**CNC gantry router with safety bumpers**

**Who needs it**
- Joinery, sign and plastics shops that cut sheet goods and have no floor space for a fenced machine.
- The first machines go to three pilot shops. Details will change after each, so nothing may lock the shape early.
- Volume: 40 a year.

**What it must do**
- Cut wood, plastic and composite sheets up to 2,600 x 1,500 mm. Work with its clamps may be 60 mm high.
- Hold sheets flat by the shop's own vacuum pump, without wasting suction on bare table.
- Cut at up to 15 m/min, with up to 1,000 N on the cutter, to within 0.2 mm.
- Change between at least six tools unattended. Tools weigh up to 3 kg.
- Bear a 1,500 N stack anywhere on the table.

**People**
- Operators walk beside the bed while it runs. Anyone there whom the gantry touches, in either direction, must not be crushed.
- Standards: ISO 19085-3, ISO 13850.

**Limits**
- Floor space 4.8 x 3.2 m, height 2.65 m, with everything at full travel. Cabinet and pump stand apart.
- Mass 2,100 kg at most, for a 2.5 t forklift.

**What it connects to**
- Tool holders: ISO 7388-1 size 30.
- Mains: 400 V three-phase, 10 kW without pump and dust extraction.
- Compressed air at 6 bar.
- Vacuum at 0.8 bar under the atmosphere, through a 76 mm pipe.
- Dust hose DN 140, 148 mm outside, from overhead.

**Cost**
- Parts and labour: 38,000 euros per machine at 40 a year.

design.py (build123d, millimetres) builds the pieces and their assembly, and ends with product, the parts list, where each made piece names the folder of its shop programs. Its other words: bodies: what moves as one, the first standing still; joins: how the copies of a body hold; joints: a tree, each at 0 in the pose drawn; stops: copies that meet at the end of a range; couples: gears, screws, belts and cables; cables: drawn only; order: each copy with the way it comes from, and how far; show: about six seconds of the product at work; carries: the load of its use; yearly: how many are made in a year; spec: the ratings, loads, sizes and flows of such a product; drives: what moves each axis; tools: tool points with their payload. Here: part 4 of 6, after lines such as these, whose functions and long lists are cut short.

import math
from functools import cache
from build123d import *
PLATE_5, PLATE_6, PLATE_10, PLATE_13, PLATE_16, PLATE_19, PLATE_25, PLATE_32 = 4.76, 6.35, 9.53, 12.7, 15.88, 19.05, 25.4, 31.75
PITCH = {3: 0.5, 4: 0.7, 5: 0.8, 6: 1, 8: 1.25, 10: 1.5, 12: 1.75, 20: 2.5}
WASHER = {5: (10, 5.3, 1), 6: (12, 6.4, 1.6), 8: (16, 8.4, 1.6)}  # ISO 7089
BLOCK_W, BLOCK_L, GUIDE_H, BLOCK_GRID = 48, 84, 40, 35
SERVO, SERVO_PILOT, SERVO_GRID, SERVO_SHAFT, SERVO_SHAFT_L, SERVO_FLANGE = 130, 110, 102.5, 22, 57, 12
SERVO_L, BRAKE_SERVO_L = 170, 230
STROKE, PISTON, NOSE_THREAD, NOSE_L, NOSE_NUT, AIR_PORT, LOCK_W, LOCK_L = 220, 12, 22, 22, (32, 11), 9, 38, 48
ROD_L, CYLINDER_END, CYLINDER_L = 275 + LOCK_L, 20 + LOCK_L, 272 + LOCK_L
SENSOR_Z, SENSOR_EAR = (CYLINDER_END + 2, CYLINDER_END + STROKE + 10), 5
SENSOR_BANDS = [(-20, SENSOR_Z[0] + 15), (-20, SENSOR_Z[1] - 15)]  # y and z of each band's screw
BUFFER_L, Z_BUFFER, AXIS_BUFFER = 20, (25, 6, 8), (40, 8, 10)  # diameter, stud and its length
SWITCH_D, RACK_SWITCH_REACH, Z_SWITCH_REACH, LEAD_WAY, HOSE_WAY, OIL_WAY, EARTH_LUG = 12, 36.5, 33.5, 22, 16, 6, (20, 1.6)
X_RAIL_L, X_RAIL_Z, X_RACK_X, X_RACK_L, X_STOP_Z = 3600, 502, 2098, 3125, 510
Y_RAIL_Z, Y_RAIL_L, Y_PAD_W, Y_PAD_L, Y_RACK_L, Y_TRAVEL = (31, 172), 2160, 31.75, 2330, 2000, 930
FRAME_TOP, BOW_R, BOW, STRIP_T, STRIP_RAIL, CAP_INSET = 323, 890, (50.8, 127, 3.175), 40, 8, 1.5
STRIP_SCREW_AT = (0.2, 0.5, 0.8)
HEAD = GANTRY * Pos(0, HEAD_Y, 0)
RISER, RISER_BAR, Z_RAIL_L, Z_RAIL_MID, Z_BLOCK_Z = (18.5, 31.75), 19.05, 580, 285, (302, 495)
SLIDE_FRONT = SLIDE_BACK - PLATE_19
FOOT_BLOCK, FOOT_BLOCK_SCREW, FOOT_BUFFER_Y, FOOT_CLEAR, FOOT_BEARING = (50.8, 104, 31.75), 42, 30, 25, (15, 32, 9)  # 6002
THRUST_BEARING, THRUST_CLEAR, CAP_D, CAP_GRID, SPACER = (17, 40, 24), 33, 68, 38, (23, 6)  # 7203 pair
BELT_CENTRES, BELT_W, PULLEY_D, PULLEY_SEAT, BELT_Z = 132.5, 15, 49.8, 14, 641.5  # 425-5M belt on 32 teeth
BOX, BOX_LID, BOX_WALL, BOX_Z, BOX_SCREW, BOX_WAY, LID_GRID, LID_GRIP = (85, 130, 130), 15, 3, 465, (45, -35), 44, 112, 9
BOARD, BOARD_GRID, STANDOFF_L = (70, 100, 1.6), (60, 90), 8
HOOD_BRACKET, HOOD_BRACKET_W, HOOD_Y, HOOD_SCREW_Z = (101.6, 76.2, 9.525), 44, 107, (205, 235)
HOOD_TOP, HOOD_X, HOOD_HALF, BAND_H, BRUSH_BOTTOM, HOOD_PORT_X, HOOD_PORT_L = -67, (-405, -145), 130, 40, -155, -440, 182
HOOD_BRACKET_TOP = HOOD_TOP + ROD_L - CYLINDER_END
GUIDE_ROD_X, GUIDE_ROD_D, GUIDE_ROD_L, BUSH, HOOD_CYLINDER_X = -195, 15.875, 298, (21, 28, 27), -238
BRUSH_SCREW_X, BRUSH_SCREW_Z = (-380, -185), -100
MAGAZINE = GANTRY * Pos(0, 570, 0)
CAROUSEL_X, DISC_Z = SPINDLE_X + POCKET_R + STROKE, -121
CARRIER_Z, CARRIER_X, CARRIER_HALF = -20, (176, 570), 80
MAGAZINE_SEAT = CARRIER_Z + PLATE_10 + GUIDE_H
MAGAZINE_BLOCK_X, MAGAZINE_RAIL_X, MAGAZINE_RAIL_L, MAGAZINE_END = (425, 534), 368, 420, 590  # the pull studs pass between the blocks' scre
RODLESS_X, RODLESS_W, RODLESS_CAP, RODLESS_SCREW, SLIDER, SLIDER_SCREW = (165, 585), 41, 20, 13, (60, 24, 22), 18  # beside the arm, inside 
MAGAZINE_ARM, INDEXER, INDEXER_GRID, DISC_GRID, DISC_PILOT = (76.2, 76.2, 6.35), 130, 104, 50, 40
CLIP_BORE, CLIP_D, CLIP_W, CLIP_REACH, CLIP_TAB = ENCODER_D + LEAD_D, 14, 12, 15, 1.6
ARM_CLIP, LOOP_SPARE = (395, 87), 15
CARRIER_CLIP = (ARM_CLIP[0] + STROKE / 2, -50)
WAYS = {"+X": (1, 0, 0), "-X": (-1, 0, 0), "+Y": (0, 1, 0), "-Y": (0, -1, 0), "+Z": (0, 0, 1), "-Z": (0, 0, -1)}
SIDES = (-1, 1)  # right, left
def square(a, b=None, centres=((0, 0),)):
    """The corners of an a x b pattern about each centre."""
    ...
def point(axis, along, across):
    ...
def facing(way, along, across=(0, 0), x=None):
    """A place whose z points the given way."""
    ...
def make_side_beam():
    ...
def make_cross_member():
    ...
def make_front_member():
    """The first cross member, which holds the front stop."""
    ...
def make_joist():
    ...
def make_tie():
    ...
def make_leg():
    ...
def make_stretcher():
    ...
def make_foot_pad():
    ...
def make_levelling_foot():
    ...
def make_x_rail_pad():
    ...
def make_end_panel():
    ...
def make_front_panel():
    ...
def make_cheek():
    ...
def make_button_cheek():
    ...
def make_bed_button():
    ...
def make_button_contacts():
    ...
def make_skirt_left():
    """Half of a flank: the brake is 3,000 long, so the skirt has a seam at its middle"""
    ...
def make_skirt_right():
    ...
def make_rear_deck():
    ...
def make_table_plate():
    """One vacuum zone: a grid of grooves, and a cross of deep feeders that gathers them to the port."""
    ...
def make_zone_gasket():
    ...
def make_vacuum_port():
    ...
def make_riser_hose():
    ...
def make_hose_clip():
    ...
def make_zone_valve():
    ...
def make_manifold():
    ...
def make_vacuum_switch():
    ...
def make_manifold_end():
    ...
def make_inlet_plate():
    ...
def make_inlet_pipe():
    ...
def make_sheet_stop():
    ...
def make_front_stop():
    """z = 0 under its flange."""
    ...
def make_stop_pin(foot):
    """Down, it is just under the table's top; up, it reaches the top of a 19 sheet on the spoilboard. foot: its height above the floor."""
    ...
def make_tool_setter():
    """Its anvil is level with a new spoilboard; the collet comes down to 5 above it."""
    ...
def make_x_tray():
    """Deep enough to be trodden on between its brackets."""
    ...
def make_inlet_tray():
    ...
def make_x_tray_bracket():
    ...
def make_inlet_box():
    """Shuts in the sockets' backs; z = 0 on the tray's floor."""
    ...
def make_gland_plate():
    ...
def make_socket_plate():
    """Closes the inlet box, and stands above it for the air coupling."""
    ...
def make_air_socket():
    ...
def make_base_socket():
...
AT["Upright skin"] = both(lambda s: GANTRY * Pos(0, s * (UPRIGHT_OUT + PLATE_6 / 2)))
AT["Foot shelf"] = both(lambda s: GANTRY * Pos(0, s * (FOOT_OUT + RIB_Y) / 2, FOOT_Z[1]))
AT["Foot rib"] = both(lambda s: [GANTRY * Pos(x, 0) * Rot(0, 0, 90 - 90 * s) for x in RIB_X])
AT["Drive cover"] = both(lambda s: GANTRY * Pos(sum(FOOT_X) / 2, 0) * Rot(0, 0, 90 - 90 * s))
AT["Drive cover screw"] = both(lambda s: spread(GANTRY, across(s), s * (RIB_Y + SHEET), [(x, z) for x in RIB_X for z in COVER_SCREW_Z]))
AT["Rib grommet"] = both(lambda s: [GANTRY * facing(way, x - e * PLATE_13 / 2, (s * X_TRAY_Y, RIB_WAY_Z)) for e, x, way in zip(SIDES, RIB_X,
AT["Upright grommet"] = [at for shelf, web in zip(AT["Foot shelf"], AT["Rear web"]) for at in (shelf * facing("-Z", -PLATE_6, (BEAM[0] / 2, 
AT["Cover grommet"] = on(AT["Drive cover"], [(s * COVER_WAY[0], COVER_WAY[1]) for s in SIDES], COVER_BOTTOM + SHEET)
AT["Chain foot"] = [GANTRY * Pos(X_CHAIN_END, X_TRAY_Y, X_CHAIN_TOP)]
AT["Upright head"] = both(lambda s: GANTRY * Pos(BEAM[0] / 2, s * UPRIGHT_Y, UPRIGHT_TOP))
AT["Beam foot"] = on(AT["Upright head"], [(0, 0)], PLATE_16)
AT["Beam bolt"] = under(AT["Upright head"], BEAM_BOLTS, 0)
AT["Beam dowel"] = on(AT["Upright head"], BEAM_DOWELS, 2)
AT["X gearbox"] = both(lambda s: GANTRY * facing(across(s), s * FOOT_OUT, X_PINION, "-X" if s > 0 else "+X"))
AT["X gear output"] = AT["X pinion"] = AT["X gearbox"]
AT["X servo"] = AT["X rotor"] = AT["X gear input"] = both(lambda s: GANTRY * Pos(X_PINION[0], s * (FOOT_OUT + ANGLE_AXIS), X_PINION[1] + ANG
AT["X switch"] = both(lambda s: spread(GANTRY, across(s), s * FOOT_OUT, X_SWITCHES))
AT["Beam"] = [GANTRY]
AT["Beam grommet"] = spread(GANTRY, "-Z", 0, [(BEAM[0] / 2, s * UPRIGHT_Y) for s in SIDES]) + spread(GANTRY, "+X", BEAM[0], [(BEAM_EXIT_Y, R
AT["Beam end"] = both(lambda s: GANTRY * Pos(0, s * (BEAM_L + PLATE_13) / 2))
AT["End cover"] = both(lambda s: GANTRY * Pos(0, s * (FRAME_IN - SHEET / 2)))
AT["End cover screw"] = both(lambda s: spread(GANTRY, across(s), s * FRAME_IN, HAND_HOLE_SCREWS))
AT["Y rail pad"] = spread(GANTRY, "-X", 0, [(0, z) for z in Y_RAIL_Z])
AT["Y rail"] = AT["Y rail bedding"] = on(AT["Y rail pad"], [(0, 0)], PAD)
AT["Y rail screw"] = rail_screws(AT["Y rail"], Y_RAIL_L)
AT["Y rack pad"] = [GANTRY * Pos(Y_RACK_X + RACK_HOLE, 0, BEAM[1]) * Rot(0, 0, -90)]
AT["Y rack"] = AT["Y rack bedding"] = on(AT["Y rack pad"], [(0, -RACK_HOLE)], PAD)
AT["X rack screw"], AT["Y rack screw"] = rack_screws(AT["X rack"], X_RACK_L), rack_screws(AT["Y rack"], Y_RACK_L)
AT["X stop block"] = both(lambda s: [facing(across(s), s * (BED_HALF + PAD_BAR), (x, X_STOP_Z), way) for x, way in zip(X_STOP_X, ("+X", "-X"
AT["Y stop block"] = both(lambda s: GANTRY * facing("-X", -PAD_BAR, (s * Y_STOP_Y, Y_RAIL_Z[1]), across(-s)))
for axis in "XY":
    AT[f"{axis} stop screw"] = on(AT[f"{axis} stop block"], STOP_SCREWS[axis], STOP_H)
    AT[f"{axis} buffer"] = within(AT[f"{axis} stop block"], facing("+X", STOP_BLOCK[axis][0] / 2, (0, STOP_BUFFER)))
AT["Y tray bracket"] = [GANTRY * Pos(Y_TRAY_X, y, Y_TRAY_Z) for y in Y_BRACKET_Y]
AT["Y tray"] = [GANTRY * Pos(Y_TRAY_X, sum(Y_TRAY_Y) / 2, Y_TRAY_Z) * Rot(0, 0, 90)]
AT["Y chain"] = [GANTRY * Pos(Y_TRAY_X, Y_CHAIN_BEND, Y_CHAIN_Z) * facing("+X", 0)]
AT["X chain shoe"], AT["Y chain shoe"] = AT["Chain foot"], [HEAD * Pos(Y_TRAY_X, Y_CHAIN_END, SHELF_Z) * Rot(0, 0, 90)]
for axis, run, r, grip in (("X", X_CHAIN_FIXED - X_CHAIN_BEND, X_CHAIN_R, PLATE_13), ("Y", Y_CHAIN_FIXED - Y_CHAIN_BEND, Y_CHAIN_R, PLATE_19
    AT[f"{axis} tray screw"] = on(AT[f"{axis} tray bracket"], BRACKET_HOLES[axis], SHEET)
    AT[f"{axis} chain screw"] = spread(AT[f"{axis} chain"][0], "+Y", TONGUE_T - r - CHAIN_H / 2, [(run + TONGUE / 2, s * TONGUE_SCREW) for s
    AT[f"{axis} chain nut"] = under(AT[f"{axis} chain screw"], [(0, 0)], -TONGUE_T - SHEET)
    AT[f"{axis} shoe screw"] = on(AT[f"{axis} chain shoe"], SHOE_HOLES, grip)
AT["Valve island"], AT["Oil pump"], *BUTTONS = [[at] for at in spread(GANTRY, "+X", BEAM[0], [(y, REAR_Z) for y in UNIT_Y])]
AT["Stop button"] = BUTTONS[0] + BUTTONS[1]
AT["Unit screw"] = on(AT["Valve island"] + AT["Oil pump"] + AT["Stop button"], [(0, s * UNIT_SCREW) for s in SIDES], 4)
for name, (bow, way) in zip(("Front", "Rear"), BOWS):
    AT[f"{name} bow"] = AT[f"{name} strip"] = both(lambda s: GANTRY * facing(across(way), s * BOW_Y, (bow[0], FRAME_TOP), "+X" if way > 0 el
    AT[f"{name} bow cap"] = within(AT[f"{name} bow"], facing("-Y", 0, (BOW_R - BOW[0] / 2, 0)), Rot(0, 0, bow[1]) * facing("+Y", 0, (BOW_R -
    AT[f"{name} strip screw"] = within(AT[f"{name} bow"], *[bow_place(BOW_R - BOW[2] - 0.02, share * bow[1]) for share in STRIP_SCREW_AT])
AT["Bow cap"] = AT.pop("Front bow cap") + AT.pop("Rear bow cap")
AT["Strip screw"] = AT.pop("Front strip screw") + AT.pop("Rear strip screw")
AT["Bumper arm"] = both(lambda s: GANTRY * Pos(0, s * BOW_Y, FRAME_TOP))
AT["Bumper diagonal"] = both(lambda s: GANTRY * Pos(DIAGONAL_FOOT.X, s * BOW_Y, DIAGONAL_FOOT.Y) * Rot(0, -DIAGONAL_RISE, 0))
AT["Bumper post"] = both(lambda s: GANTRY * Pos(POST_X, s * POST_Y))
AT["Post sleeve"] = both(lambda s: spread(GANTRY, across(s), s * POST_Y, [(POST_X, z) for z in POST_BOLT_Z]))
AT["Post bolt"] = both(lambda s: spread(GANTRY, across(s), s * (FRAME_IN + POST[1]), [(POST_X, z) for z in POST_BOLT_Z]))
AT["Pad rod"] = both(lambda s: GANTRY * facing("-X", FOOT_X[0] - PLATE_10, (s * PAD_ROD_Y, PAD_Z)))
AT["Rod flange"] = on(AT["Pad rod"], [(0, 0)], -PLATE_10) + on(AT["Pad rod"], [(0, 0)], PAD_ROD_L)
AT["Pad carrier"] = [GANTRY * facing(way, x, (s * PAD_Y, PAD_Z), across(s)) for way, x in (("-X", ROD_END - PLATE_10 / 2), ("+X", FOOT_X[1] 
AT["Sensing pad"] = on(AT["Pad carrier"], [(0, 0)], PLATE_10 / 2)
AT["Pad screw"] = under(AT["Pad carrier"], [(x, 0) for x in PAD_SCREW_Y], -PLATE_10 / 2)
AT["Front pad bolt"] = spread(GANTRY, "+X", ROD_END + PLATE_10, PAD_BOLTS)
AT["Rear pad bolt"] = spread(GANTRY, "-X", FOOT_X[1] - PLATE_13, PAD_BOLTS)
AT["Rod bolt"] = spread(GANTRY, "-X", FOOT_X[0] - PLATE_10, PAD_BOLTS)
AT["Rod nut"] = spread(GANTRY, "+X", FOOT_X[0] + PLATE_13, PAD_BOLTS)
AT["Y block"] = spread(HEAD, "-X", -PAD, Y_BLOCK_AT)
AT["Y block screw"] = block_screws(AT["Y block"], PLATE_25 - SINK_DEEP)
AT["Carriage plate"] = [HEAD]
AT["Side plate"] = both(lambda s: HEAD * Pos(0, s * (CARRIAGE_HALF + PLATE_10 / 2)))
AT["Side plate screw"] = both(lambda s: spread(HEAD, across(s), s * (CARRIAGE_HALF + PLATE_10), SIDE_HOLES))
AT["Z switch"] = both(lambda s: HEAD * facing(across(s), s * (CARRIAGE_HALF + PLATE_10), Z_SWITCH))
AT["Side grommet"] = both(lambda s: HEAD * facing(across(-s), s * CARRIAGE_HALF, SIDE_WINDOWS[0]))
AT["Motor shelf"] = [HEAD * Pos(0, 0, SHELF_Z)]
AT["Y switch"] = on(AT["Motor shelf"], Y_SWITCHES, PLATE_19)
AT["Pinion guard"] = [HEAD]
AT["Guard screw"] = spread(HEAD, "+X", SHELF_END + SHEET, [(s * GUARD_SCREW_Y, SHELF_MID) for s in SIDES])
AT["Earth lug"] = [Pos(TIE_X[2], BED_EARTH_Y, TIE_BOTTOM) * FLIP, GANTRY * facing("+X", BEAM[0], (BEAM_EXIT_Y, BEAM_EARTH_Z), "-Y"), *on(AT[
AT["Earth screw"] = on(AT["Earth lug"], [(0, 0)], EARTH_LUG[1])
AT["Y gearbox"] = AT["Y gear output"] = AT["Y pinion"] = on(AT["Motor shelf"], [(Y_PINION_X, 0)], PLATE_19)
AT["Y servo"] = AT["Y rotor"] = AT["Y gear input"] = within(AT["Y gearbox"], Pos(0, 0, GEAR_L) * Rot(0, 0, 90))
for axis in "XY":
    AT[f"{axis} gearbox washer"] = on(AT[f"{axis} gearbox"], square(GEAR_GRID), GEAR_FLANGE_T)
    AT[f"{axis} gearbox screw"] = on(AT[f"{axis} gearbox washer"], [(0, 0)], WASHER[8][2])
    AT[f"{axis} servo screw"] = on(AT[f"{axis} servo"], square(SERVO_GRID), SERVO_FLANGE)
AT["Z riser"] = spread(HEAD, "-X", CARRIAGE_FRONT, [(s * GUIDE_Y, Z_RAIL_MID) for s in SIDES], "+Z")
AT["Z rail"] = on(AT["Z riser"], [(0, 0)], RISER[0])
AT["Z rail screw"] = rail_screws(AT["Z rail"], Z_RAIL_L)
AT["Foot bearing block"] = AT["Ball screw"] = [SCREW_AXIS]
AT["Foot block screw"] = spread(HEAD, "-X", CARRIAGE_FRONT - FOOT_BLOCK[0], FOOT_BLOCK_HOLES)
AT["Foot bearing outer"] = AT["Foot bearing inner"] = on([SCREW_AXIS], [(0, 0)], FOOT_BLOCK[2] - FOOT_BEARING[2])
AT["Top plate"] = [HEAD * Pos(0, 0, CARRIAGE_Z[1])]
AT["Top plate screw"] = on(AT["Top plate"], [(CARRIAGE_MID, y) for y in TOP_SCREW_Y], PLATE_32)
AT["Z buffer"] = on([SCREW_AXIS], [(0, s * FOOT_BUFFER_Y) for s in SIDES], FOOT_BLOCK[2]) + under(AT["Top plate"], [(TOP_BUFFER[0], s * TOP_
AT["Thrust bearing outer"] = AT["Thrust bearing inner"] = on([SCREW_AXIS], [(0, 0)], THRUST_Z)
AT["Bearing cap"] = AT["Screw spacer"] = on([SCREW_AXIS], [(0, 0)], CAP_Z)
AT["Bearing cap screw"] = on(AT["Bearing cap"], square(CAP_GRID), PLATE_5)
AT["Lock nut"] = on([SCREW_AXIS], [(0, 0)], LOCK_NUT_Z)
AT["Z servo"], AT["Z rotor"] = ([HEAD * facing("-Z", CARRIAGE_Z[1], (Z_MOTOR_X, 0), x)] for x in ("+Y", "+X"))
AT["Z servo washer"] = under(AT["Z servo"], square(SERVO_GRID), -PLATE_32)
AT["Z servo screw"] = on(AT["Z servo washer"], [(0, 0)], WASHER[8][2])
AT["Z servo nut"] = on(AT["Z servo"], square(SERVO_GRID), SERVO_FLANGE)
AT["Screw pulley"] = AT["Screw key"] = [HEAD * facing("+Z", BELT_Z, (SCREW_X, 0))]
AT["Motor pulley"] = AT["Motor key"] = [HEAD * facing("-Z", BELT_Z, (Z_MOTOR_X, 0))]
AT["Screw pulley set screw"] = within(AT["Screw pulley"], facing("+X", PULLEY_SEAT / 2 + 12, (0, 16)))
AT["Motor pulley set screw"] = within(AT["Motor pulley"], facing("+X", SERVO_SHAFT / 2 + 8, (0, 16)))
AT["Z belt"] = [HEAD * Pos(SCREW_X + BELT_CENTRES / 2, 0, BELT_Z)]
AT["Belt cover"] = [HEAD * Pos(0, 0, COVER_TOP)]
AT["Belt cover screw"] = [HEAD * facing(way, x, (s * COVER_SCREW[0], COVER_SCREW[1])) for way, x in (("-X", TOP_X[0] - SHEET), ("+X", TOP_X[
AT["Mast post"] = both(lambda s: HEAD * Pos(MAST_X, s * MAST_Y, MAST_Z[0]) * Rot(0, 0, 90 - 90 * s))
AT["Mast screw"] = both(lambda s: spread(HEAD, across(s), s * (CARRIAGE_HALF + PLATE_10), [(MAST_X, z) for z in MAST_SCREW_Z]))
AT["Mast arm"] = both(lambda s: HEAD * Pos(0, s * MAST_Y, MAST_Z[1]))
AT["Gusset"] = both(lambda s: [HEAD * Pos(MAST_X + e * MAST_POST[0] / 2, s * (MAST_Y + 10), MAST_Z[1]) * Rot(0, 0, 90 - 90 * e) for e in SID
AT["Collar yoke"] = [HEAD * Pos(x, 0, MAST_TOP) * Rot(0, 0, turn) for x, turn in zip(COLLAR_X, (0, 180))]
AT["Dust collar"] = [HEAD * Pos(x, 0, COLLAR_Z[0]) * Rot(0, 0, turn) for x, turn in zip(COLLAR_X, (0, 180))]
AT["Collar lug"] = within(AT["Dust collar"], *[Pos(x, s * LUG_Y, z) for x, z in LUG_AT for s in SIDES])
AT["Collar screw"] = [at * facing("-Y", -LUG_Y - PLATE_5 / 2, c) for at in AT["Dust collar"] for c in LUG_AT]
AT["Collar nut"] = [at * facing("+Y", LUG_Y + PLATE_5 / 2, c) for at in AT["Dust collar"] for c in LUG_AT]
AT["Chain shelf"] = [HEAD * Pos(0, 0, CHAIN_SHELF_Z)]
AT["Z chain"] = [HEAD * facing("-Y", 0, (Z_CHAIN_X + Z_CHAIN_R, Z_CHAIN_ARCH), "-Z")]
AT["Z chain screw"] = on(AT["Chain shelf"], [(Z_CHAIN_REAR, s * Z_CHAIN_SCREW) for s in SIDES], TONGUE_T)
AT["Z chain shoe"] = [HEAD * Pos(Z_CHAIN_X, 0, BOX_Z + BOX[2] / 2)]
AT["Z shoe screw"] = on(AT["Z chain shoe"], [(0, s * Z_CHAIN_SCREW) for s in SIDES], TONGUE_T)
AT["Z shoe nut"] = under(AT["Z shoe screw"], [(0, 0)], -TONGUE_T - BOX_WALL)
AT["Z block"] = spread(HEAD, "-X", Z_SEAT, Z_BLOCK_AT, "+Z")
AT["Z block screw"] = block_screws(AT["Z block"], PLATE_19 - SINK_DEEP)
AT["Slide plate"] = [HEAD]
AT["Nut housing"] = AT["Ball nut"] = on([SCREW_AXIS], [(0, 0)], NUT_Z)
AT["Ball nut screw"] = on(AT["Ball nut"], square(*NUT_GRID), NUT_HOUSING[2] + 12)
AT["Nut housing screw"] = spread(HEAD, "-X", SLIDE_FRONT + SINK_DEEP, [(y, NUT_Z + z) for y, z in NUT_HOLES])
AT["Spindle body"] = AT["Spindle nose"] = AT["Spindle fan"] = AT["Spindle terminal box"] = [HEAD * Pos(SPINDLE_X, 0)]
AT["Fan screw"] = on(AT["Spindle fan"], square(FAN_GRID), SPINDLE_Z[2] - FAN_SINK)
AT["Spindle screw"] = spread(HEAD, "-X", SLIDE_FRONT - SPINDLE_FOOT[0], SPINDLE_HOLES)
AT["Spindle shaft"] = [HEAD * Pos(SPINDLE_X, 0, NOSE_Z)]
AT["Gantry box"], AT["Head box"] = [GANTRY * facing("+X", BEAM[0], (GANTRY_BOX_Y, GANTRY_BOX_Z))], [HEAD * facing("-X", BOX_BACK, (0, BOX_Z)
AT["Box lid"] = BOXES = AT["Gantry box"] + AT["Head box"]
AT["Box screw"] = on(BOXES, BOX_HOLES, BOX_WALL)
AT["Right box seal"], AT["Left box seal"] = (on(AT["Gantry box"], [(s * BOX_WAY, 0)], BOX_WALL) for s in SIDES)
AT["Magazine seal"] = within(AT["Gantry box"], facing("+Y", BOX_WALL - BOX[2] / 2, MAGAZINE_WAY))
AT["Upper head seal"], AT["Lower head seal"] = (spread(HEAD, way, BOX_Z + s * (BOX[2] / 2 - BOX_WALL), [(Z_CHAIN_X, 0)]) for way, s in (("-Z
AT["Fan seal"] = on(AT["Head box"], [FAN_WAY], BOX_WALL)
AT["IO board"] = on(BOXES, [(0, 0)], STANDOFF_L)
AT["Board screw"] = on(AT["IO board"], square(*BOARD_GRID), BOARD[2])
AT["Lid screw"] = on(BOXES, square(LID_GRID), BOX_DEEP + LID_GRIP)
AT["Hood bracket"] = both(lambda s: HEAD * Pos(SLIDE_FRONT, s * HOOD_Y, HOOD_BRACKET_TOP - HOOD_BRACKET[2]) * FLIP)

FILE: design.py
AT["Hood bracket screw"] = spread(HEAD, "-X", SLIDE_FRONT - HOOD_BRACKET[2], HOOD_BRACKET_HOLES)
AT["Guide bush"] = both(lambda s: HEAD * Pos(GUIDE_ROD_X, s * HOOD_Y, HOOD_BRACKET_TOP))
AT["Hood cylinder"] = both(lambda s: HEAD * Pos(HOOD_CYLINDER_X, s * HOOD_Y, HOOD_BRACKET_TOP))
AT["Hood piston"] = on(AT["Hood cylinder"], [(0, 0)], CYLINDER_END)
AT["Hood sensor"] = AT["Hood cylinder"][1:]
AT["Band screw"] = spread(AT["Hood sensor"][0], "-X", -SENSOR_EAR, SENSOR_BANDS)
AT["Nose nut"] = under(AT["Hood cylinder"], [(0, 0)], -HOOD_BRACKET[2])
AT["Hood nut"] = under(AT["Hood piston"], [(0, 0)], -ROD_L - PLATE_5)
AT["Guide rod"] = both(lambda s: HEAD * Pos(GUIDE_ROD_X, s * HOOD_Y, HOOD_TOP))
AT["Guide rod screw"] = under(AT["Guide rod"], [(0, 0)], -PLATE_5)
AT["Hood plate"] = [HEAD * Pos(0, 0, HOOD_TOP)]
AT["Hood band"], AT["Hood back"] = [HEAD * Pos(0, 0, HOOD_UNDER)], [HEAD * Pos(HOOD_X[1], 0, HOOD_UNDER)]
AT["Hood port"] = [HEAD * Pos(HOOD_PORT_X, 0, HOOD_TOP) * FLIP]
AT["Brush"] = [HEAD]
AT["Brush screw"] = both(lambda s: spread(HEAD, across(s), s * HOOD_HALF, [(x, BRUSH_SCREW_Z) for x in BRUSH_SCREW_X]))

# Magazine
CAROUSEL = MAGAZINE * Pos(CAROUSEL_X, 0, DISC_Z)
AT["Magazine arm"], AT["Arm end"] = [MAGAZINE * Pos(0, 0, MAGAZINE_SEAT)], [MAGAZINE * Pos(MAGAZINE_END, 0)]
AT["Magazine rail"] = spread(MAGAZINE, "-Z", MAGAZINE_SEAT, [(MAGAZINE_RAIL_X, 0)])
AT["Magazine rail screw"] = rail_screws(AT["Magazine rail"], MAGAZINE_RAIL_L)
AT["Magazine block"] = spread(MAGAZINE, "-Z", MAGAZINE_SEAT, [(x, 0) for x in MAGAZINE_BLOCK_X])
AT["Magazine block screw"] = block_screws(AT["Magazine block"], PLATE_10)
AT["Magazine carrier"] = [MAGAZINE * Pos(0, 0, CARRIER_Z)]
AT["Carrier lug"] = [MAGAZINE * Pos(0, SLIDER_FACE)]
AT["Magazine cylinder"] = AT["Magazine piston"] = [MAGAZINE]
AT["Magazine switch"] = on([MAGAZINE], [(x, RODLESS_Y) for x in (SLIDER_X - STROKE, SLIDER_X)], RODLESS_Z + RODLESS_W / 2)
AT["Cylinder screw"] = spread(MAGAZINE, "+Y", RODLESS_Y + RODLESS_W / 2, RODLESS_HOLES)
AT["Slider screw"] = spread(MAGAZINE, "+Y", SLIDER_FACE + PLATE_6, SLIDER_HOLES)
AT["Cable clip"] = [MAGAZINE * facing("-Y", -MAGAZINE_ARM[0] / 2, ARM_CLIP), MAGAZINE * facing("+Z", CARRIER_TOP, CARRIER_CLIP, "-X")]
AT["Clip screw"] = on(AT["Cable clip"], [(0, 0)], CLIP_TAB)
AT["Indexer"] = [MAGAZINE * Pos(CAROUSEL_X, 0)]
AT["Indexer screw"] = on(AT["Indexer"], square(INDEXER_GRID), CARRIER_TOP)
AT["Indexer flange"], AT["Carousel disc"] = on([CAROUSEL], [(0, 0)], PLATE_10), [CAROUSEL]
AT["Disc screw"] = under([CAROUSEL], square(DISC_GRID), 0)
AT["Tool fork"] = within([MAGAZINE * Pos(CAROUSEL_X, 0, FORK_TOP)], *POCKET_AT)
AT["Fork washer"] = on(AT["Tool fork"], FORK_HOLES, 0)
AT["Fork screw"] = on(AT["Fork washer"], [(0, 0)], WASHER[5][2])
LOADED = (2, 4, 6)
AT["Tool holder"] = AT["Cutter"] = AT["Spindle shaft"] + on([AT["Tool fork"][k] for k in LOADED], [(0, 0)], STORED_Z)

FASTENERS = {
    "Foot nut": "ISO4032 M20", "Valve screw": "ISO4762 M6x20", "Table screw": "ISO4762 M6x25", "Table washer": "ISO7089 M6", "Deck screw": "ISO7380 M6x10", "Skirt screw": "ISO7380 M6x10",
    "X rail screw": "ISO4762 M6x25", "X rack screw": "ISO4762 M6x30", "Flank screw": "ISO4762 M6x16", "Socket screw": "ISO4762 M4x10", "X stop screw": "ISO4762 M10x90",
    "X tray screw": "ISO7380 M6x12", "X chain screw": "ISO4762 M5x16", "X shoe screw": "ISO4762 M5x20", "X block screw": "ISO4762 M6x30",
    "Drive cover screw": "ISO7380 M6x12", "Beam bolt": "ISO4762 M12x30", "Beam dowel": "ISO2338 8x28", "X gearbox screw": "ISO4762 M8x30", "X servo screw": "ISO4762 M8x25",
    "Y rail screw": "ISO4762 M6x25", "Y rack screw": "ISO4762 M6x30", "Y stop screw": "ISO4762 M10x90", "Y tray screw": "ISO7380 M6x12", "Y chain screw": "ISO4762 M5x16",
    "Y shoe screw": "ISO4762 M5x25", "Unit screw": "ISO4762 M5x12", "Strip screw": "ISO4762 M6x10", "Post bolt": "ISO4762 M10x65", "Pad screw": "ISO4762 M6x20",
    "Front pad bolt": "ISO4762 M8x18", "Rear pad bolt": "ISO4762 M8x20", "Rod bolt": "ISO4762 M8x30", "Rod nut": "ISO4032 M8", "Y block screw": "ISO4762 M6x25",
    "Side plate screw": "ISO4762 M8x25", "Y gearbox screw": "ISO4762 M8x30", "Y servo screw": "ISO4762 M8x25", "Z rail screw": "ISO4762 M6x45",
    "Foot block screw": "ISO4762 M6x65", "Top plate screw": "ISO4762 M8x50", "Bearing cap screw": "ISO4762 M5x16", "Z servo screw": "ISO4762 M8x55",
    "Screw pulley set screw": "ISO4026 M5x12", "Motor pulley set screw": "ISO4026 M5x8", "Belt cover screw": "ISO7380 M5x10", "Mast screw": "ISO4762 M8x20",
    "Collar screw": "ISO4762 M6x25", "Collar nut": "ISO4032 M6", "Z chain screw": "ISO4762 M5x12", "Z shoe screw": "ISO4762 M5x16", "Z block screw": "ISO4762 M6x20",
    "Ball nut screw": "ISO4762 M6x25", "Nut housing screw": "ISO4762 M6x25", "Spindle screw": "ISO4762 M8x30", "Box screw": "ISO4762 M6x12", "Board screw": "ISO4762 M3x6",
    "Lid screw": "ISO4762 M4x20", "Hood bracket screw": "ISO4762 M6x25", "Hood nut": "ISO4035 M10x1.25", "Guide rod screw": "ISO4762 M8x16", "Brush screw": "ISO7380 M4x8",
    "Magazine rail screw": "ISO4762 M6x20", "Magazine block screw": "ISO4762 M6x16", "Slider screw": "ISO4762 M6x16", "Indexer screw": "ISO4762 M6x20",
    "Disc screw": "ISO4762 M6x20", "Fork screw": "ISO7380 M5x20", "Fan screw": "ISO4762 M5x50", "X chain nut": "ISO4032 M5", "Y chain nut": "ISO4032 M5", "Z shoe nut": "ISO4032 M5",
    "X gearbox washer": "ISO7089 M8", "Y gearbox washer": "ISO7089 M8", "Z servo washer": "ISO7089 M8", "Z servo nut": "ISO4032 M8", "Fork washer": "ISO7089 M5",
    "Guard screw": "ISO7380 M5x12", "Earth screw": "ISO4762 M6x10", "Front stop screw": "ISO4762 M6x16", "Inlet box screw": "ISO7380 M6x8", "End cover screw": "ISO7380 M5x12",
    "Cylinder screw": "ISO4762 M5x50", "Band screw": "ISO4762 M3x10", "Clip screw": "ISO7380 M5x8",
}

if __name__ == "__main__":
    assembly = Compound(children=[
        *[at * make_tie() for at in AT["Tie"]],  # Tie
        *[at * make_stretcher() for at in AT["Stretcher"]],  # Stretcher
        *[at * make_foot_pad() for at in AT["Foot pad"]],  # Foot pad
        *[at * make_levelling_foot() for at in AT["Levelling foot"]],  # Levelling foot
        *[at * make_fastener(FASTENERS["Foot nut"]) for at in AT["Foot nut"]],  # Foot nut
        *[at * make_leg() for at in AT["Leg"]],  # Leg
        *[at * make_side_beam() for at in AT["Side beam"]],  # Side beam
        *[at * make_front_member() for at in AT["Front member"]],  # Front member
        *[at * make_cross_member() for at in AT["Cross member"]],  # Cross member
        *[at * make_joist() for at in AT["Joist"]],  # Joist
        *[at * make_x_rail_pad() for at in AT["X rail pad"]],  # X rail pad
        *[at * make_manifold() for at in AT["Manifold"]],  # Manifold
        *[at * make_manifold_end() for at in AT["Manifold end"]],  # Manifold end
        *[at * make_inlet_plate() for at in AT["Inlet plate"]],  # Inlet plate
        *[at * make_inlet_pipe() for at in AT["Inlet pipe"]],  # Inlet pipe
        *[at * make_zone_valve() for at in AT["Zone valve"]],  # Zone valve
        *[at * make_fastener(FASTENERS["Valve screw"]) for at in AT["Valve screw"]],  # Valve screw
        *[at * make_vacuum_switch() for at in AT["Vacuum switch"]],  # Vacuum switch
        *[at * make_riser_hose() for at in AT["Riser hose"]],  # Riser hose
        *[at * make_hose_clip() for at in AT["Hose clip"]],  # Hose clip
        *[at * make_table_plate() for at in AT["Table plate"]],  # Table plate
        *[at * make_fastener(FASTENERS["Table washer"]) for at in AT["Table washer"]],  # Table washer
        *[at * make_fastener(FASTENERS["Table screw"]) for at in AT["Table screw"]],  # Table screw
        *[at * make_vacuum_port() for at in AT["Vacuum port"]],  # Vacuum port
        *[at * make_zone_gasket() for at in AT["Zone gasket"]],  # Zone gasket
        *[at * make_rear_deck() for at in AT["Rear deck"]],  # Rear deck
        *[at * make_front_panel() for at in AT["Front panel"]],  # Front panel
        *[at * make_end_panel() for at in AT["End panel"]],  # End panel
        *[at * make_cheek() for at in AT["Cheek"]],  # Cheek
        *[at * make_button_cheek() for at in AT["Button cheek"]],  # Button cheek
        *[at * make_bed_button() for at in AT["Bed button"]],  # Bed button
        *[at * make_button_contacts() for at in AT["Button contacts"]],  # Button contacts
        *[at * make_skirt_left() for at in AT["Skirt left"]],  # Skirt left
        *[at * make_skirt_right() for at in AT["Skirt right"]],  # Skirt right
        *[at * make_fastener(FASTENERS["Deck screw"]) for at in AT["Deck screw"]],  # Deck screw
        *[at * make_fastener(FASTENERS["Skirt screw"]) for at in AT["Skirt screw"]],  # Skirt screw
        *[at * make_rail_bedding(X_RAIL_L) for at in AT["X rail bedding"]],  # X rail bedding
        *[at * make_rack_bedding(X_RACK_L) for at in AT["X rack bedding"]],  # X rack bedding
        *[at * make_rail(X_RAIL_L) for at in AT["X rail"]],  # X rail
        *[at * make_fastener(FASTENERS["X rail screw"]) for at in AT["X rail screw"]],  # X rail screw
        *[at * make_rack(X_RACK_L) for at in AT["X rack"]],  # X rack
        *[at * make_sheet_stop() for at in AT["Sheet stop"]],  # Sheet stop
        *[at * make_stop_pin(at.position.Z) for at in AT["Stop pin"]],  # Stop pin
        *[at * make_front_stop() for at in AT["Front stop"]],  # Front stop
        *[at * make_stop_pin(at.position.Z) for at in AT["Front stop pin"]],  # Front stop pin
        *[at * make_fastener(FASTENERS["Front stop screw"]) for at in AT["Front stop screw"]],  # Front stop screw
        *[at * make_tool_setter() for at in AT["Tool setter"]],  # Tool setter
        *[at * make_grommet(*GROMMETS["Bed grommet"]) for at in AT["Bed grommet"]],  # Bed grommet
        *[at * make_fastener(FASTENERS["Flank screw"]) for at in AT["Flank screw"]],  # Flank screw
        *[at * make_x_tray_bracket() for at in AT["X tray bracket"]],  # X tray bracket
        *[at * make_x_tray() for at in AT["X tray"]],  # X tray
        *[at * make_inlet_tray() for at in AT["Inlet tray"]],  # Inlet tray
        *[at * make_inlet_box() for at in AT["Inlet box"]],  # Inlet box
        *[at * make_gland_plate() for at in AT["Gland plate"]],  # Gland plate
        *[at * make_fastener(FASTENERS["Inlet box screw"]) for at in AT["Inlet box screw"]],  # Inlet box screw
        *[at * make_seal("Inlet seal") for at in AT["Inlet seal"]],  # Inlet seal
        *[at * make_socket_plate() for at in AT["Socket plate"]],  # Socket plate
        *[at * make_base_socket() for at in AT["Base socket"]],  # Base socket
        *[at * make_air_socket() for at in AT["Air socket"]],  # Air socket
        *[at * make_fastener(FASTENERS["Socket screw"]) for at in AT["Socket screw"]],  # Socket screw
        *[at * make_x_chain() for at in AT["X chain"]],  # X chain
        *[at * make_block() for at in AT["X block"]],  # X block
        *[at * make_block_bedding() for at in AT["Block bedding"]],  # Block bedding
        *[at * make_fastener(FASTENERS["X block screw"]) for at in AT["X block screw"]],  # X block screw
        *[at * make_foot_plate() for at in AT["Foot plate"]],  # Foot plate
        *[at * make_front_web() for at in AT["Front web"]],  # Front web
        *[at * make_rear_web() for at in AT["Rear web"]],  # Rear web
        *[at * make_upright_skin() for at in AT["Upright skin"]],  # Upright skin
        *[at * make_foot_shelf() for at in AT["Foot shelf"]],  # Foot shelf
        *[at * make_foot_rib() for at in AT["Foot rib"]],  # Foot rib
        *[at * make_drive_cover() for at in AT["Drive cover"]],  # Drive cover
        *[at * make_fastener(FASTENERS["Drive cover screw"]) for at in AT["Drive cover screw"]],  # Drive cover screw
        *[at * make_grommet(*GROMMETS["Rib grommet"]) for at in AT["Rib grommet"]],  # Rib grommet
        *[at * make_grommet(*GROMMETS["Upright grommet"]) for at in AT["Upright grommet"]],  # Upright grommet
        *[at * make_grommet(*GROMMETS["Cover grommet"]) for at in AT["Cover grommet"]],  # Cover grommet
        *[at * make_chain_foot() for at in AT["Chain foot"]],  # Chain foot
        *[at * make_upright_head() for at in AT["Upright head"]],  # Upright head
        *[at * make_beam_foot() for at in AT["Beam foot"]],  # Beam foot
        *[at * make_fastener(FASTENERS["Beam bolt"]) for at in AT["Beam bolt"]],  # Beam bolt
        *[at * make_fastener(FASTENERS["Beam dowel"]) for at in AT["Beam dowel"]],  # Beam dowel
        *[at * make_x_gearbox() for at in AT["X gearbox"]],  # X gearbox
        *[at * make_x_gear_output() for at in AT["X gear output"]],  # X gear output
        *[at * make_pinion() for at in AT["X pinion"]],  # X pinion
        *[at * make_servo(SERVO_L) for at in AT["X servo"]],  # X servo
        *[at * make_rotor(SERVO_L) for at in AT["X rotor"]],  # X rotor
        *[at * make_x_gear_input() for at in AT["X gear input"]],  # X gear input
        *[at * make_switch(RACK_SWITCH_REACH) for at in AT["X switch"]],  # X switch
        *[at * make_beam() for at in AT["Beam"]],  # Beam
        *[at * make_grommet(*GROMMETS["Beam grommet"]) for at in AT["Beam grommet"]],  # Beam grommet
        *[at * make_beam_end() for at in AT["Beam end"]],  # Beam end
        *[at * make_end_cover() for at in AT["End cover"]],  # End cover
        *[at * make_fastener(FASTENERS["End cover screw"]) for at in AT["End cover screw"]],  # End cover screw
        *[at * make_y_rail_pad() for at in AT["Y rail pad"]],  # Y rail pad
        *[at * make_rail_bedding(Y_RAIL_L) for at in AT["Y rail bedding"]],  # Y rail bedding
        *[at * make_rail(Y_RAIL_L) for at in AT["Y rail"]],  # Y rail
        *[at * make_fastener(FASTENERS["Y rail screw"]) for at in AT["Y rail screw"]],  # Y rail screw
        *[at * make_y_rack_pad() for at in AT["Y rack pad"]],  # Y rack pad
        *[at * make_rack_bedding(Y_RACK_L) for at in AT["Y rack bedding"]],  # Y rack bedding
        *[at * make_rack(Y_RACK_L) for at in AT["Y rack"]],  # Y rack
        *[at * make_fastener(FASTENERS["X rack screw"]) for at in AT["X rack screw"]],  # X rack screw
        *[at * make_fastener(FASTENERS["Y rack screw"]) for at in AT["Y rack screw"]],  # Y rack screw
        *[at * make_stop_block("X") for at in AT["X stop block"]],  # X stop block
        *[at * make_stop_block("Y") for at in AT["Y stop block"]],  # Y stop block
        *[at * make_fastener(FASTENERS["X stop screw"]) for at in AT["X stop screw"]],  # X stop screw
        *[at * make_buffer(*AXIS_BUFFER) for at in AT["X buffer"]],  # X buffer
        *[at * make_fastener(FASTENERS["Y stop screw"]) for at in AT["Y stop screw"]],  # Y stop screw
        *[at * make_buffer(*AXIS_BUFFER) for at in AT["Y buffer"]],  # Y buffer
        *[at * make_y_tray_bracket() for at in AT["Y tray bracket"]],  # Y tray bracket
        *[at * make_y_tray() for at in AT["Y tray"]],  # Y tray
        *[at * make_y_chain() for at in AT["Y chain"]],  # Y chain
        *[at * make_chain_shoe() for at in AT["X chain shoe"]],  # X chain shoe
        *[at * make_chain_shoe() for at in AT["Y chain shoe"]],  # Y chain shoe
        *[at * make_fastener(FASTENERS["X tray screw"]) for at in AT["X tray screw"]],  # X tray screw
        *[at * make_fastener(FASTENERS["X chain screw"]) for at in AT["X chain screw"]],  # X chain screw
        *[at * make_fastener(FASTENERS["X chain nut"]) for at in AT["X chain nut"]],  # X chain nut
        *[at * make_fastener(FASTENERS["X shoe screw"]) for at in AT["X shoe screw"]],  # X shoe screw
        *[at * make_fastener(FASTENERS["Y tray screw"]) for at in AT["Y tray screw"]],  # Y tray screw
        *[at * make_fastener(FASTENERS["Y chain screw"]) for at in AT["Y chain screw"]],  # Y chain screw
        *[at * make_fastener(FASTENERS["Y chain nut"]) for at in AT["Y chain nut"]],  # Y chain nut
        *[at * make_fastener(FASTENERS["Y shoe screw"]) for at in AT["Y shoe screw"]],  # Y shoe screw
        *[at * make_valve_island() for at in AT["Valve island"]],  # Valve island
        *[at * make_oil_pump() for at in AT["Oil pump"]],  # Oil pump
        *[at * make_stop_button() for at in AT["Stop button"]],  # Stop button
        *[at * make_fastener(FASTENERS["Unit screw"]) for at in AT["Unit screw"]],  # Unit screw
        *[at * make_front_bow() for at in AT["Front bow"]],  # Front bow
        *[at * make_front_strip() for at in AT["Front strip"]],  # Front strip
        *[at * make_rear_bow() for at in AT["Rear bow"]],  # Rear bow
        *[at * make_rear_strip() for at in AT["Rear strip"]],  # Rear strip
        *[at * make_bow_cap() for at in AT["Bow cap"]],  # Bow cap
        *[at * make_fastener(FASTENERS["Strip screw"]) for at in AT["Strip screw"]],  # Strip screw
        *[at * make_bumper_arm() for at in AT["Bumper arm"]],  # Bumper arm
        *[at * make_bumper_diagonal() for at in AT["Bumper diagonal"]],  # Bumper diagonal
        *[at * make_bumper_post() for at in AT["Bumper post"]],  # Bumper post
        *[at * make_post_sleeve() for at in AT["Post sleeve"]],  # Post sleeve
        *[at * make_fastener(FASTENERS["Post bolt"]) for at in AT["Post bolt"]],  # Post bolt
        *[at * make_pad_rod() for at in AT["Pad rod"]],  # Pad rod
        *[at * make_rod_flange() for at in AT["Rod flange"]],  # Rod flange
        *[at * make_pad_carrier() for at in AT["Pad carrier"]],  # Pad carrier
        *[at * make_sensing_pad() for at in AT["Sensing pad"]],  # Sensing pad
        *[at * make_fastener(FASTENERS["Pad screw"]) for at in AT["Pad screw"]],  # Pad screw
        *[at * make_fastener(FASTENERS["Front pad bolt"]) for at in AT["Front pad bolt"]],  # Front pad bolt
        *[at * make_fastener(FASTENERS["Rear pad bolt"]) for at in AT["Rear pad bolt"]],  # Rear pad bolt
        *[at * make_fastener(FASTENERS["Rod bolt"]) for at in AT["Rod bolt"]],  # Rod bolt
        *[at * make_fastener(FASTENERS["Rod nut"]) for at in AT["Rod nut"]],  # Rod nut
        *[at * make_block() for at in AT["Y block"]],  # Y block
        *[at * make_fastener(FASTENERS["Y block screw"]) for at in AT["Y block screw"]],  # Y block screw
        *[at * make_carriage_plate() for at in AT["Carriage plate"]],  # Carriage plate
        *[at * make_side_plate() for at in AT["Side plate"]],  # Side plate
        *[at * make_fastener(FASTENERS["Side plate screw"]) for at in AT["Side plate screw"]],  # Side plate screw
        *[at * make_switch(Z_SWITCH_REACH) for at in AT["Z switch"]],  # Z switch
        *[at * make_grommet(*GROMMETS["Side grommet"]) for at in AT["Side grommet"]],  # Side grommet
        *[at * make_motor_shelf() for at in AT["Motor shelf"]],  # Motor shelf
        *[at * make_switch(RACK_SWITCH_REACH) for at in AT["Y switch"]],  # Y switch
        *[at * make_pinion_guard() for at in AT["Pinion guard"]],  # Pinion guard
        *[at * make_fastener(FASTENERS["Guard screw"]) for at in AT["Guard screw"]],  # Guard screw
        *[at * make_earth_lug() for at in AT["Earth lug"]],  # Earth lug
        *[at * make_fastener(FASTENERS["Earth screw"]) for at in AT["Earth screw"]],  # Earth screw
        *[at * make_y_gearbox() for at in AT["Y gearbox"]],  # Y gearbox
        *[at * make_y_gear_output() for at in AT["Y gear output"]],  # Y gear output
        *[at * make_pinion() for at in AT["Y pinion"]],  # Y pinion
        *[at * make_servo(SERVO_L) for at in AT["Y servo"]],  # Y servo
        *[at * make_rotor(SERVO_L) for at in AT["Y rotor"]],  # Y rotor
        *[at * make_y_gear_input() for at in AT["Y gear input"]],  # Y gear input
        *[at * make_fastener(FASTENERS["X gearbox washer"]) for at in AT["X gearbox washer"]],  # X gearbox washer
        *[at * make_fastener(FASTENERS["X gearbox screw"]) for at in AT["X gearbox screw"]],  # X gearbox screw
        *[at * make_fastener(FASTENERS["X servo screw"]) for at in AT["X servo screw"]],  # X servo screw
        *[at * make_fastener(FASTENERS["Y gearbox washer"]) for at in AT["Y gearbox washer"]],  # Y gearbox washer
        *[at * make_fastener(FASTENERS["Y gearbox screw"]) for at in AT["Y gearbox screw"]],  # Y gearbox screw
        *[at * make_fastener(FASTENERS["Y servo screw"]) for at in AT["Y servo screw"]],  # Y servo screw
        *[at * make_z_riser() for at in AT["Z riser"]],  # Z riser
        *[at * make_rail(Z_RAIL_L) for at in AT["Z rail"]],  # Z rail
        *[at * make_fastener(FASTENERS["Z rail screw"]) for at in AT["Z rail screw"]],  # Z rail screw
        *[at * make_foot_bearing_block() for at in AT["Foot bearing block"]],  # Foot bearing block
        *[at * make_ball_screw() for at in AT["Ball screw"]],  # Ball screw
        *[at * make_fastener(FASTENERS["Foot block screw"]) for at in AT["Foot block screw"]],  # Foot block screw
        *[at * make_bearing_ring(FOOT_BEARING[1], 20.5, FOOT_BEARING[2]) for at in AT["Foot bearing outer"]],  # Foot bearing outer
        *[at * make_bearing_ring(20.4, FOOT_BEARING[0], FOOT_BEARING[2]) for at in AT["Foot bearing inner"]],  # Foot bearing inner
        *[at * make_top_plate() for at in AT["Top plate"]],  # Top plate

        *[at * make_fastener(FASTENERS["Top plate screw"]) for at in AT["Top plate screw"]],  # Top plate screw
        *[at * make_buffer(*Z_BUFFER) for at in AT["Z buffer"]],  # Z buffer
        *[at * make_bearing_ring(THRUST_BEARING[1], 26.1, THRUST_BEARING[2]) for at in AT["Thrust bearing outer"]],  # Thrust bearing outer
        *[at * make_bearing_ring(26, THRUST_BEARING[0], THRUST_BEARING[2]) for at in AT["Thrust bearing inner"]],  # Thrust bearing inner
        *[at * make_bearing_cap() for at in AT["Bearing cap"]],  # Bearing cap
        *[at * make_screw_spacer() for at in AT["Screw spacer"]],  # Screw spacer
        *[at * make_fastener(FASTENERS["Bearing cap screw"]) for at in AT["Bearing cap screw"]],  # Bearing cap screw
        *[at * make_lock_nut() for at in AT["Lock nut"]],  # Lock nut
        *[at * make_servo(BRAKE_SERVO_L) for at in AT["Z servo"]],  # Z servo
        *[at * make_z_rotor() for at in AT["Z rotor"]],  # Z rotor
        *[at * make_fastener(FASTENERS["Z servo washer"]) for at in AT["Z servo washer"]],  # Z servo washer
        *[at * make_fastener(FASTENERS["Z servo screw"]) for at in AT["Z servo screw"]],  # Z servo screw
        *[at * make_fastener(FASTENERS["Z servo nut"]) for at in AT["Z servo nut"]],  # Z servo nut
        *[at * make_pulley(PULLEY_SEAT) for at in AT["Screw pulley"]],  # Screw pulley
        *[at * make_key(PULLEY_SEAT) for at in AT["Screw key"]],  # Screw key
        *[at * make_pulley(SERVO_SHAFT) for at in AT["Motor pulley"]],  # Motor pulley
        *[at * make_key(SERVO_SHAFT) for at in AT["Motor key"]],  # Motor key
        *[at * make_fastener(FASTENERS["Screw pulley set screw"]) for at in AT["Screw pulley set screw"]],  # Screw pulley set screw
        *[at * make_fastener(FASTENERS["Motor pulley set screw"]) for at in AT["Motor pulley set screw"]],  # Motor pulley set screw
        *[at * make_z_belt() for at in AT["Z belt"]],  # Z belt
        *[at * make_belt_cover() for at in AT["Belt cover"]],  # Belt cover
        *[at * make_fastener(FASTENERS["Belt cover screw"]) for at in AT["Belt cover screw"]],  # Belt cover screw
        *[at * make_mast_post() for at in AT["Mast post"]],  # Mast post
        *[at * make_fastener(FASTENERS["Mast screw"]) for at in AT["Mast screw"]],  # Mast screw
        *[at * make_mast_arm() for at in AT["Mast arm"]],  # Mast arm
        *[at * make_gusset() for at in AT["Gusset"]],  # Gusset
        *[at * make_collar_yoke() for at in AT["Collar yoke"]],  # Collar yoke
        *[at * make_dust_collar() for at in AT["Dust collar"]],  # Dust collar
        *[at * make_collar_lug() for at in AT["Collar lug"]],  # Collar lug
        *[at * make_fastener(FASTENERS["Collar screw"]) for at in AT["Collar screw"]],  # Collar screw
        *[at * make_fastener(FASTENERS["Collar nut"]) for at in AT["Collar nut"]],  # Collar nut
        *[at * make_chain_shelf() for at in AT["Chain shelf"]],  # Chain shelf
        *[at * make_z_chain() for at in AT["Z chain"]],  # Z chain
        *[at * make_fastener(FASTENERS["Z chain screw"]) for at in AT["Z chain screw"]],  # Z chain screw
        *[at * make_z_chain_shoe() for at in AT["Z chain shoe"]],  # Z chain shoe
        *[at * make_fastener(FASTENERS["Z shoe screw"]) for at in AT["Z shoe screw"]],  # Z shoe screw
        *[at * make_fastener(FASTENERS["Z shoe nut"]) for at in AT["Z shoe nut"]],  # Z shoe nut
        *[at * make_block() for at in AT["Z block"]],  # Z block
        *[at * make_fastener(FASTENERS["Z block screw"]) for at in AT["Z block screw"]],  # Z block screw
        *[at * make_slide_plate() for at in AT["Slide plate"]],  # Slide plate
        *[at * make_nut_housing() for at in AT["Nut housing"]],  # Nut housing
        *[at * make_ball_nut() for at in AT["Ball nut"]],  # Ball nut
        *[at * make_fastener(FASTENERS["Ball nut screw"]) for at in AT["Ball nut screw"]],  # Ball nut screw
        *[at * make_fastener(FASTENERS["Nut housing screw"]) for at in AT["Nut housing screw"]],  # Nut housing screw
        *[at * make_spindle_body() for at in AT["Spindle body"]],  # Spindle body
        *[at * make_spindle_nose() for at in AT["Spindle nose"]],  # Spindle nose
        *[at * make_spindle_fan() for at in AT["Spindle fan"]],  # Spindle fan
        *[at * make_spindle_terminal_box() for at in AT["Spindle terminal box"]],  # Spindle terminal box
        *[at * make_fastener(FASTENERS["Fan screw"]) for at in AT["Fan screw"]],  # Fan screw
        *[at * make_fastener(FASTENERS["Spindle screw"]) for at in AT["Spindle screw"]],  # Spindle screw
        *[at * make_spindle_shaft() for at in AT["Spindle shaft"]],  # Spindle shaft
        *[at * make_gantry_box() for at in AT["Gantry box"]],  # Gantry box
        *[at * make_head_box() for at in AT["Head box"]],  # Head box
        *[at * make_box_lid() for at in AT["Box lid"]],  # Box lid
        *[at * make_fastener(FASTENERS["Box screw"]) for at in AT["Box screw"]],  # Box screw
        *[at * make_seal("Right box seal") for at in AT["Right box seal"]],  # Right box seal
        *[at * make_seal("Left box seal") for at in AT["Left box seal"]],  # Left box seal
        *[at * make_seal("Magazine seal") for at in AT["Magazine seal"]],  # Magazine seal
        *[at * make_seal("Upper head seal") for at in AT["Upper head seal"]],  # Upper head seal
        *[at * make_seal("Lower head seal") for at in AT["Lower head seal"]],  # Lower head seal
        *[at * make_seal("Fan seal") for at in AT["Fan seal"]],  # Fan seal
        *[at * make_io_board() for at in AT["IO board"]],  # IO board
        *[at * make_fastener(FASTENERS["Board screw"]) for at in AT["Board screw"]],  # Board screw
        *[at * make_fastener(FASTENERS["Lid screw"]) for at in AT["Lid screw"]],  # Lid screw
        *[at * make_hood_bracket() for at in AT["Hood bracket"]],  # Hood bracket
        *[at * make_fastener(FASTENERS["Hood bracket screw"]) for at in AT["Hood bracket screw"]],  # Hood bracket screw
        *[at * make_guide_bush() for at in AT["Guide bush"]],  # Guide bush
        *[at * make_cylinder() for at in AT["Hood cylinder"]],  # Hood cylinder
        *[at * make_piston_rod() for at in AT["Hood piston"]],  # Hood piston
        *[at * make_hood_sensor() for at in AT["Hood sensor"]],  # Hood sensor
        *[at * make_fastener(FASTENERS["Band screw"]) for at in AT["Band screw"]],  # Band screw
        *[at * make_fastener(FASTENERS["Hood nut"]) for at in AT["Hood nut"]],  # Hood nut
        *[at * make_guide_rod() for at in AT["Guide rod"]],  # Guide rod
        *[at * make_fastener(FASTENERS["Guide rod screw"]) for at in AT["Guide rod screw"]],  # Guide rod screw
        *[at * make_hood_plate() for at in AT["Hood plate"]],  # Hood plate
        *[at * make_hood_band() for at in AT["Hood band"]],  # Hood band
        *[at * make_hood_back() for at in AT["Hood back"]],  # Hood back
        *[at * make_hood_port() for at in AT["Hood port"]],  # Hood port
        *[at * make_brush() for at in AT["Brush"]],  # Brush
        *[at * make_fastener(FASTENERS["Brush screw"]) for at in AT["Brush screw"]],  # Brush screw
        *[at * make_magazine_arm() for at in AT["Magazine arm"]],  # Magazine arm
        *[at * make_arm_end() for at in AT["Arm end"]],  # Arm end
        *[at * make_rail(MAGAZINE_RAIL_L) for at in AT["Magazine rail"]],  # Magazine rail
        *[at * make_fastener(FASTENERS["Magazine rail screw"]) for at in AT["Magazine rail screw"]],  # Magazine rail screw
        *[at * make_block() for at in AT["Magazine block"]],  # Magazine block
        *[at * make_fastener(FASTENERS["Magazine block screw"]) for at in AT["Magazine block screw"]],  # Magazine block screw
        *[at * make_magazine_carrier() for at in AT["Magazine carrier"]],  # Magazine carrier
        *[at * make_carrier_lug() for at in AT["Carrier lug"]],  # Carrier lug
        *[at * make_magazine_cylinder() for at in AT["Magazine cylinder"]],  # Magazine cylinder
        *[at * make_magazine_piston() for at in AT["Magazine piston"]],  # Magazine piston
        *[at * make_magazine_switch() for at in AT["Magazine switch"]],  # Magazine switch
        *[at * make_fastener(FASTENERS["Cylinder screw"]) for at in AT["Cylinder screw"]],  # Cylinder screw
        *[at * make_fastener(FASTENERS["Slider screw"]) for at in AT["Slider screw"]],  # Slider screw
        *[at * make_cable_clip() for at in AT["Cable clip"]],  # Cable clip
        *[at * make_fastener(FASTENERS["Clip screw"]) for at in AT["Clip screw"]],  # Clip screw
        *[at * make_nose_nut() for at in AT["Nose nut"]],  # Nose nut
        *[at * make_indexer() for at in AT["Indexer"]],  # Indexer
        *[at * make_fastener(FASTENERS["Indexer screw"]) for at in AT["Indexer screw"]],  # Indexer screw
        *[at * make_indexer_flange() for at in AT["Indexer flange"]],  # Indexer flange
        *[at * make_carousel_disc() for at in AT["Carousel disc"]],  # Carousel disc
        *[at * make_fastener(FASTENERS["Disc screw"]) for at in AT["Disc screw"]],  # Disc screw
        *[at * make_tool_fork() for at in AT["Tool fork"]],  # Tool fork
        *[at * make_fastener(FASTENERS["Fork washer"]) for at in AT["Fork washer"]],  # Fork washer
        *[at * make_fastener(FASTENERS["Fork screw"]) for at in AT["Fork screw"]],  # Fork screw
        *[at * make_tool_holder() for at in AT["Tool holder"]],  # Tool holder
        *[at * make_cutter() for at in AT["Cutter"]],  # Cutter
    ])


# ---------------------------------------------------------------- the product

def every(*names):
    return [f"{name}-{k + 1}" for name in names for k in range(len(AT[name]))]


def share(k, *names, of=2):
    """The k-th of equal shares of each piece's copies: 0 is the right side, 1 the left."""
    return [copy for name in names for copy in every(name)[k * len(AT[name]) // of:(k + 1) * len(AT[name]) // of]]


def paired(many, few, how="weld"):
    """Each of many with its own one of few, in order."""
    many, few = (every(n) if isinstance(n, str) else n for n in (many, few))
    return [[copy, few[k * len(few) // len(many)], how] for k, copy in enumerate(many)]


def crossed(some, others, how="weld"):
    return [[a, b, how] for a in every(some) for b in every(others)]


def put(copies, way="+Z", travel=150, **more):
    return {"put": every(copies) if isinstance(copies, str) else copies, "from": list(WAYS.get(way, way)), "travel": travel, **more}


def axis_of(copy):
    name, _, number = copy.rpartition("-")
    return tuple(round(v, 4) + 0.0 for v in AT[name][int(number) - 1].z_axis.direction)


def along_z(copies, travel=None, sign=1, **more):
    """Steps for pieces that go in along their own axis: screws, nuts, switches."""
    copies = every(copies) if isinstance(copies, str) else copies
    size = FASTENERS.get(copies[0].rpartition("-")[0], "")
    travel = travel or (float(size.split("x")[1]) + 10 if "x" in size else 15)
    return [put([c for c in copies if axis_of(c) == way], tuple(sign * v for v in way), travel, **more) for way in dict.fromkeys(map(axis_of, copies))]


def screw_rail(axis, shift):
    """First the screws that lie open, then the others with the blocks pushed along."""
    blocks, screws = AT[f"{axis} block"], dict(zip(every(f"{axis} rail screw"), AT[f"{axis} rail screw"]))
    covered = [copy for copy, place in screws.items() if min((place.position - b.position).length for b in blocks) < BLOCK_L / 2 + 10]
    return along_z([copy for copy in screws if copy not in covered]) + along_z(covered, aside=dict.fromkeys(every(f"{axis} block"), shift))


def sideways(*names, travel=150):
    return [put(share(k, *names), across(s), travel) for k, s in enumerate(SIDES)]


def group(name, steps, way="+Z", travel=200):
    return [{"group": name, "steps": steps}, put(["@" + name], way, travel)]


def threads(d, axis, centres, span, male=False, pitch=None):
    return [{"male": male, "d": d, "pitch": pitch or PITCH[d], "from": list(point(axis, span[0], c)), "to": list(point(axis, span[1], c))} for c in centres]


def strip_threads(degrees):
    return [{"male": False, "d": 6, "pitch": 1, "from": list(bow_place(BOW_R, s * degrees).position), "to": list(bow_place(BOW_R + STRIP_RAIL, s * degrees).position)} for s in STRIP_SCREW_AT]


def made(material, finish, *names):
    return {name: {"folder": name.lower().replace(" ", "_"), "material": material, "finish": finish} for name in names}


def bought(what, finish, grams, material="steel", tapped_holes=(), **more):
    return {"bought": what, "finish": finish, "grams": grams, "material": material, **({"threads": list(tapped_holes)} if tapped_holes else {}), **more}


def at(frame, x, y, z):
    return [round(v, 3) for v in (frame * Pos(x, y, z)).position]


def origin(name, k=0):
    return at(AT[name][k], 0, 0, 0)


WHITE, BLACK, DARK, STEEL, ALU = "#d9dadb paint", "black plastic", "blackened steel", "steel", "aluminium"
ORIGIN = [(0, 0)]
GUIDES = {axis: f"{axis} axis profile rail guide, size 25, preloaded" for axis in ("X", "Y", "Z", "Magazine")}
RACKS = {axis: f"{axis} axis helical rack and pinion set, module 2, 30 teeth" for axis in "XY"}
SERVOS = {axis: f"{axis} axis AC servo motor 400 V 1.3 kW, 130 flange, 17-bit encoder" + (", 24 V holding brake" if axis == "Z" else "") for axis in "XYZ"}
GEARS = {axis: kind + "planetary gearbox 115, 10:1, slotted flange, tapered roller bearings, 230 N m, 6,500 N radial" for axis, kind in (("X", "right-angle "), ("Y", ""))}
CHAINS = {axis: f"{axis} axis cable chain, polyamide, with end brackets and strain-relief combs" for axis in "XYZ"}
SPINDLE_UNIT = "ISO30 tool-change spindle motor 380 V 4.5 kW, 24,000 rpm, with thermistor"
POP_UP = "pop-up stop air cylinder 20 x 40, single-acting, spring return, with down switch"
HOOD_UNIT = "hood air cylinder ISO 6432, 25 x 220, with spring-applied rod lock and position transmitter on band clips"
MAGAZINE_UNIT = "rodless air cylinder 25 x 220 with spring-applied brake, floating slider and two reed switches"
INDEXER_UNIT = "rotary indexer 130, 45:1, with 200 W servo motor, multi-turn absolute encoder and holding brake"
ENCLOSURE = "die-cast aluminium enclosure 130 x 130 x 85, IP66, drilled to order"
RESIN = "steel-filled epoxy bedding resin for machine guides, 140 MPa"
SWITCH = "inductive switch M12, 4 mm range, 24 V PNP, with lock nut"
BLOCK_THREADS = threads(6, "Z", square(BLOCK_GRID), (GUIDE_H, GUIDE_H - 10))
BOX_THREADS = threads(4, "Z", square(LID_GRID), (BOX_DEEP, BOX_DEEP - 14)) + threads(3, "Z", square(*BOARD_GRID), (STANDOFF_L, STANDOFF_L - 6))

PIECES = {
    **made("mild steel S235", WHITE, "Tie", "Stretcher", "Foot pad", "Leg", "Side beam", "Front member", "Cross member", "Joist", "X rail pad", "Manifold", "Manifold end", "Inlet plate", "Inlet pipe",
           "X tray bracket", "Inlet box", "Gland plate", "Socket plate", "Foot plate", "Front web", "Rear web", "Upright skin", "Foot shelf", "Foot rib", "Chain foot", "Upright head", "Beam foot", "Beam", "Beam end",
           "Y rail pad", "Y rack pad", "Y tray bracket", "Front bow", "Rear bow", "Bumper arm", "Bumper diagonal", "Bumper post", "Post sleeve", "Pad rod", "Rod flange", "Pad carrier", "Mast post",
           "Mast arm", "Gusset", "Collar yoke", "Collar lug", "Chain shelf", "Hood plate", "Hood bracket", "Magazine arm", "Arm end", "Magazine carrier", "Carrier lug"),
    **made("steel DC01", WHITE, "Front panel", "End panel", "Cheek", "Button cheek", "Skirt left", "Skirt right", "Rear deck", "X tray", "Inlet tray", "Y tray", "Drive cover", "Bow cap", "Belt cover", "Dust collar",
           "End cover", "Pinion guard", "Hood band", "Hood back", "Hood port"),
    **made("aluminium 6061-T6", WHITE, "Side plate"),
    **made("aluminium 6061-T6", "anodised aluminium", "Carriage plate", "Motor shelf", "Z riser", "Foot bearing block", "Top plate", "Slide plate", "Nut housing", "Carousel disc", "Vacuum port",
           "X stop block", "Y stop block"),
    **made("mild steel S235", DARK, "Bearing cap"), **made("steel C45", DARK, "Screw spacer"), **made("hardened shaft steel", STEEL, "Guide rod"), **made("phosphor bronze", "bronze", "Guide bush"),
    **made("phenolic laminate", "#38363a plastic", "Table plate"), **made("acetal (POM)", BLACK, "Tool fork"), **made("FR4", "green", "IO board"),
    **{name: {"bought": size} for name, size in FASTENERS.items()},
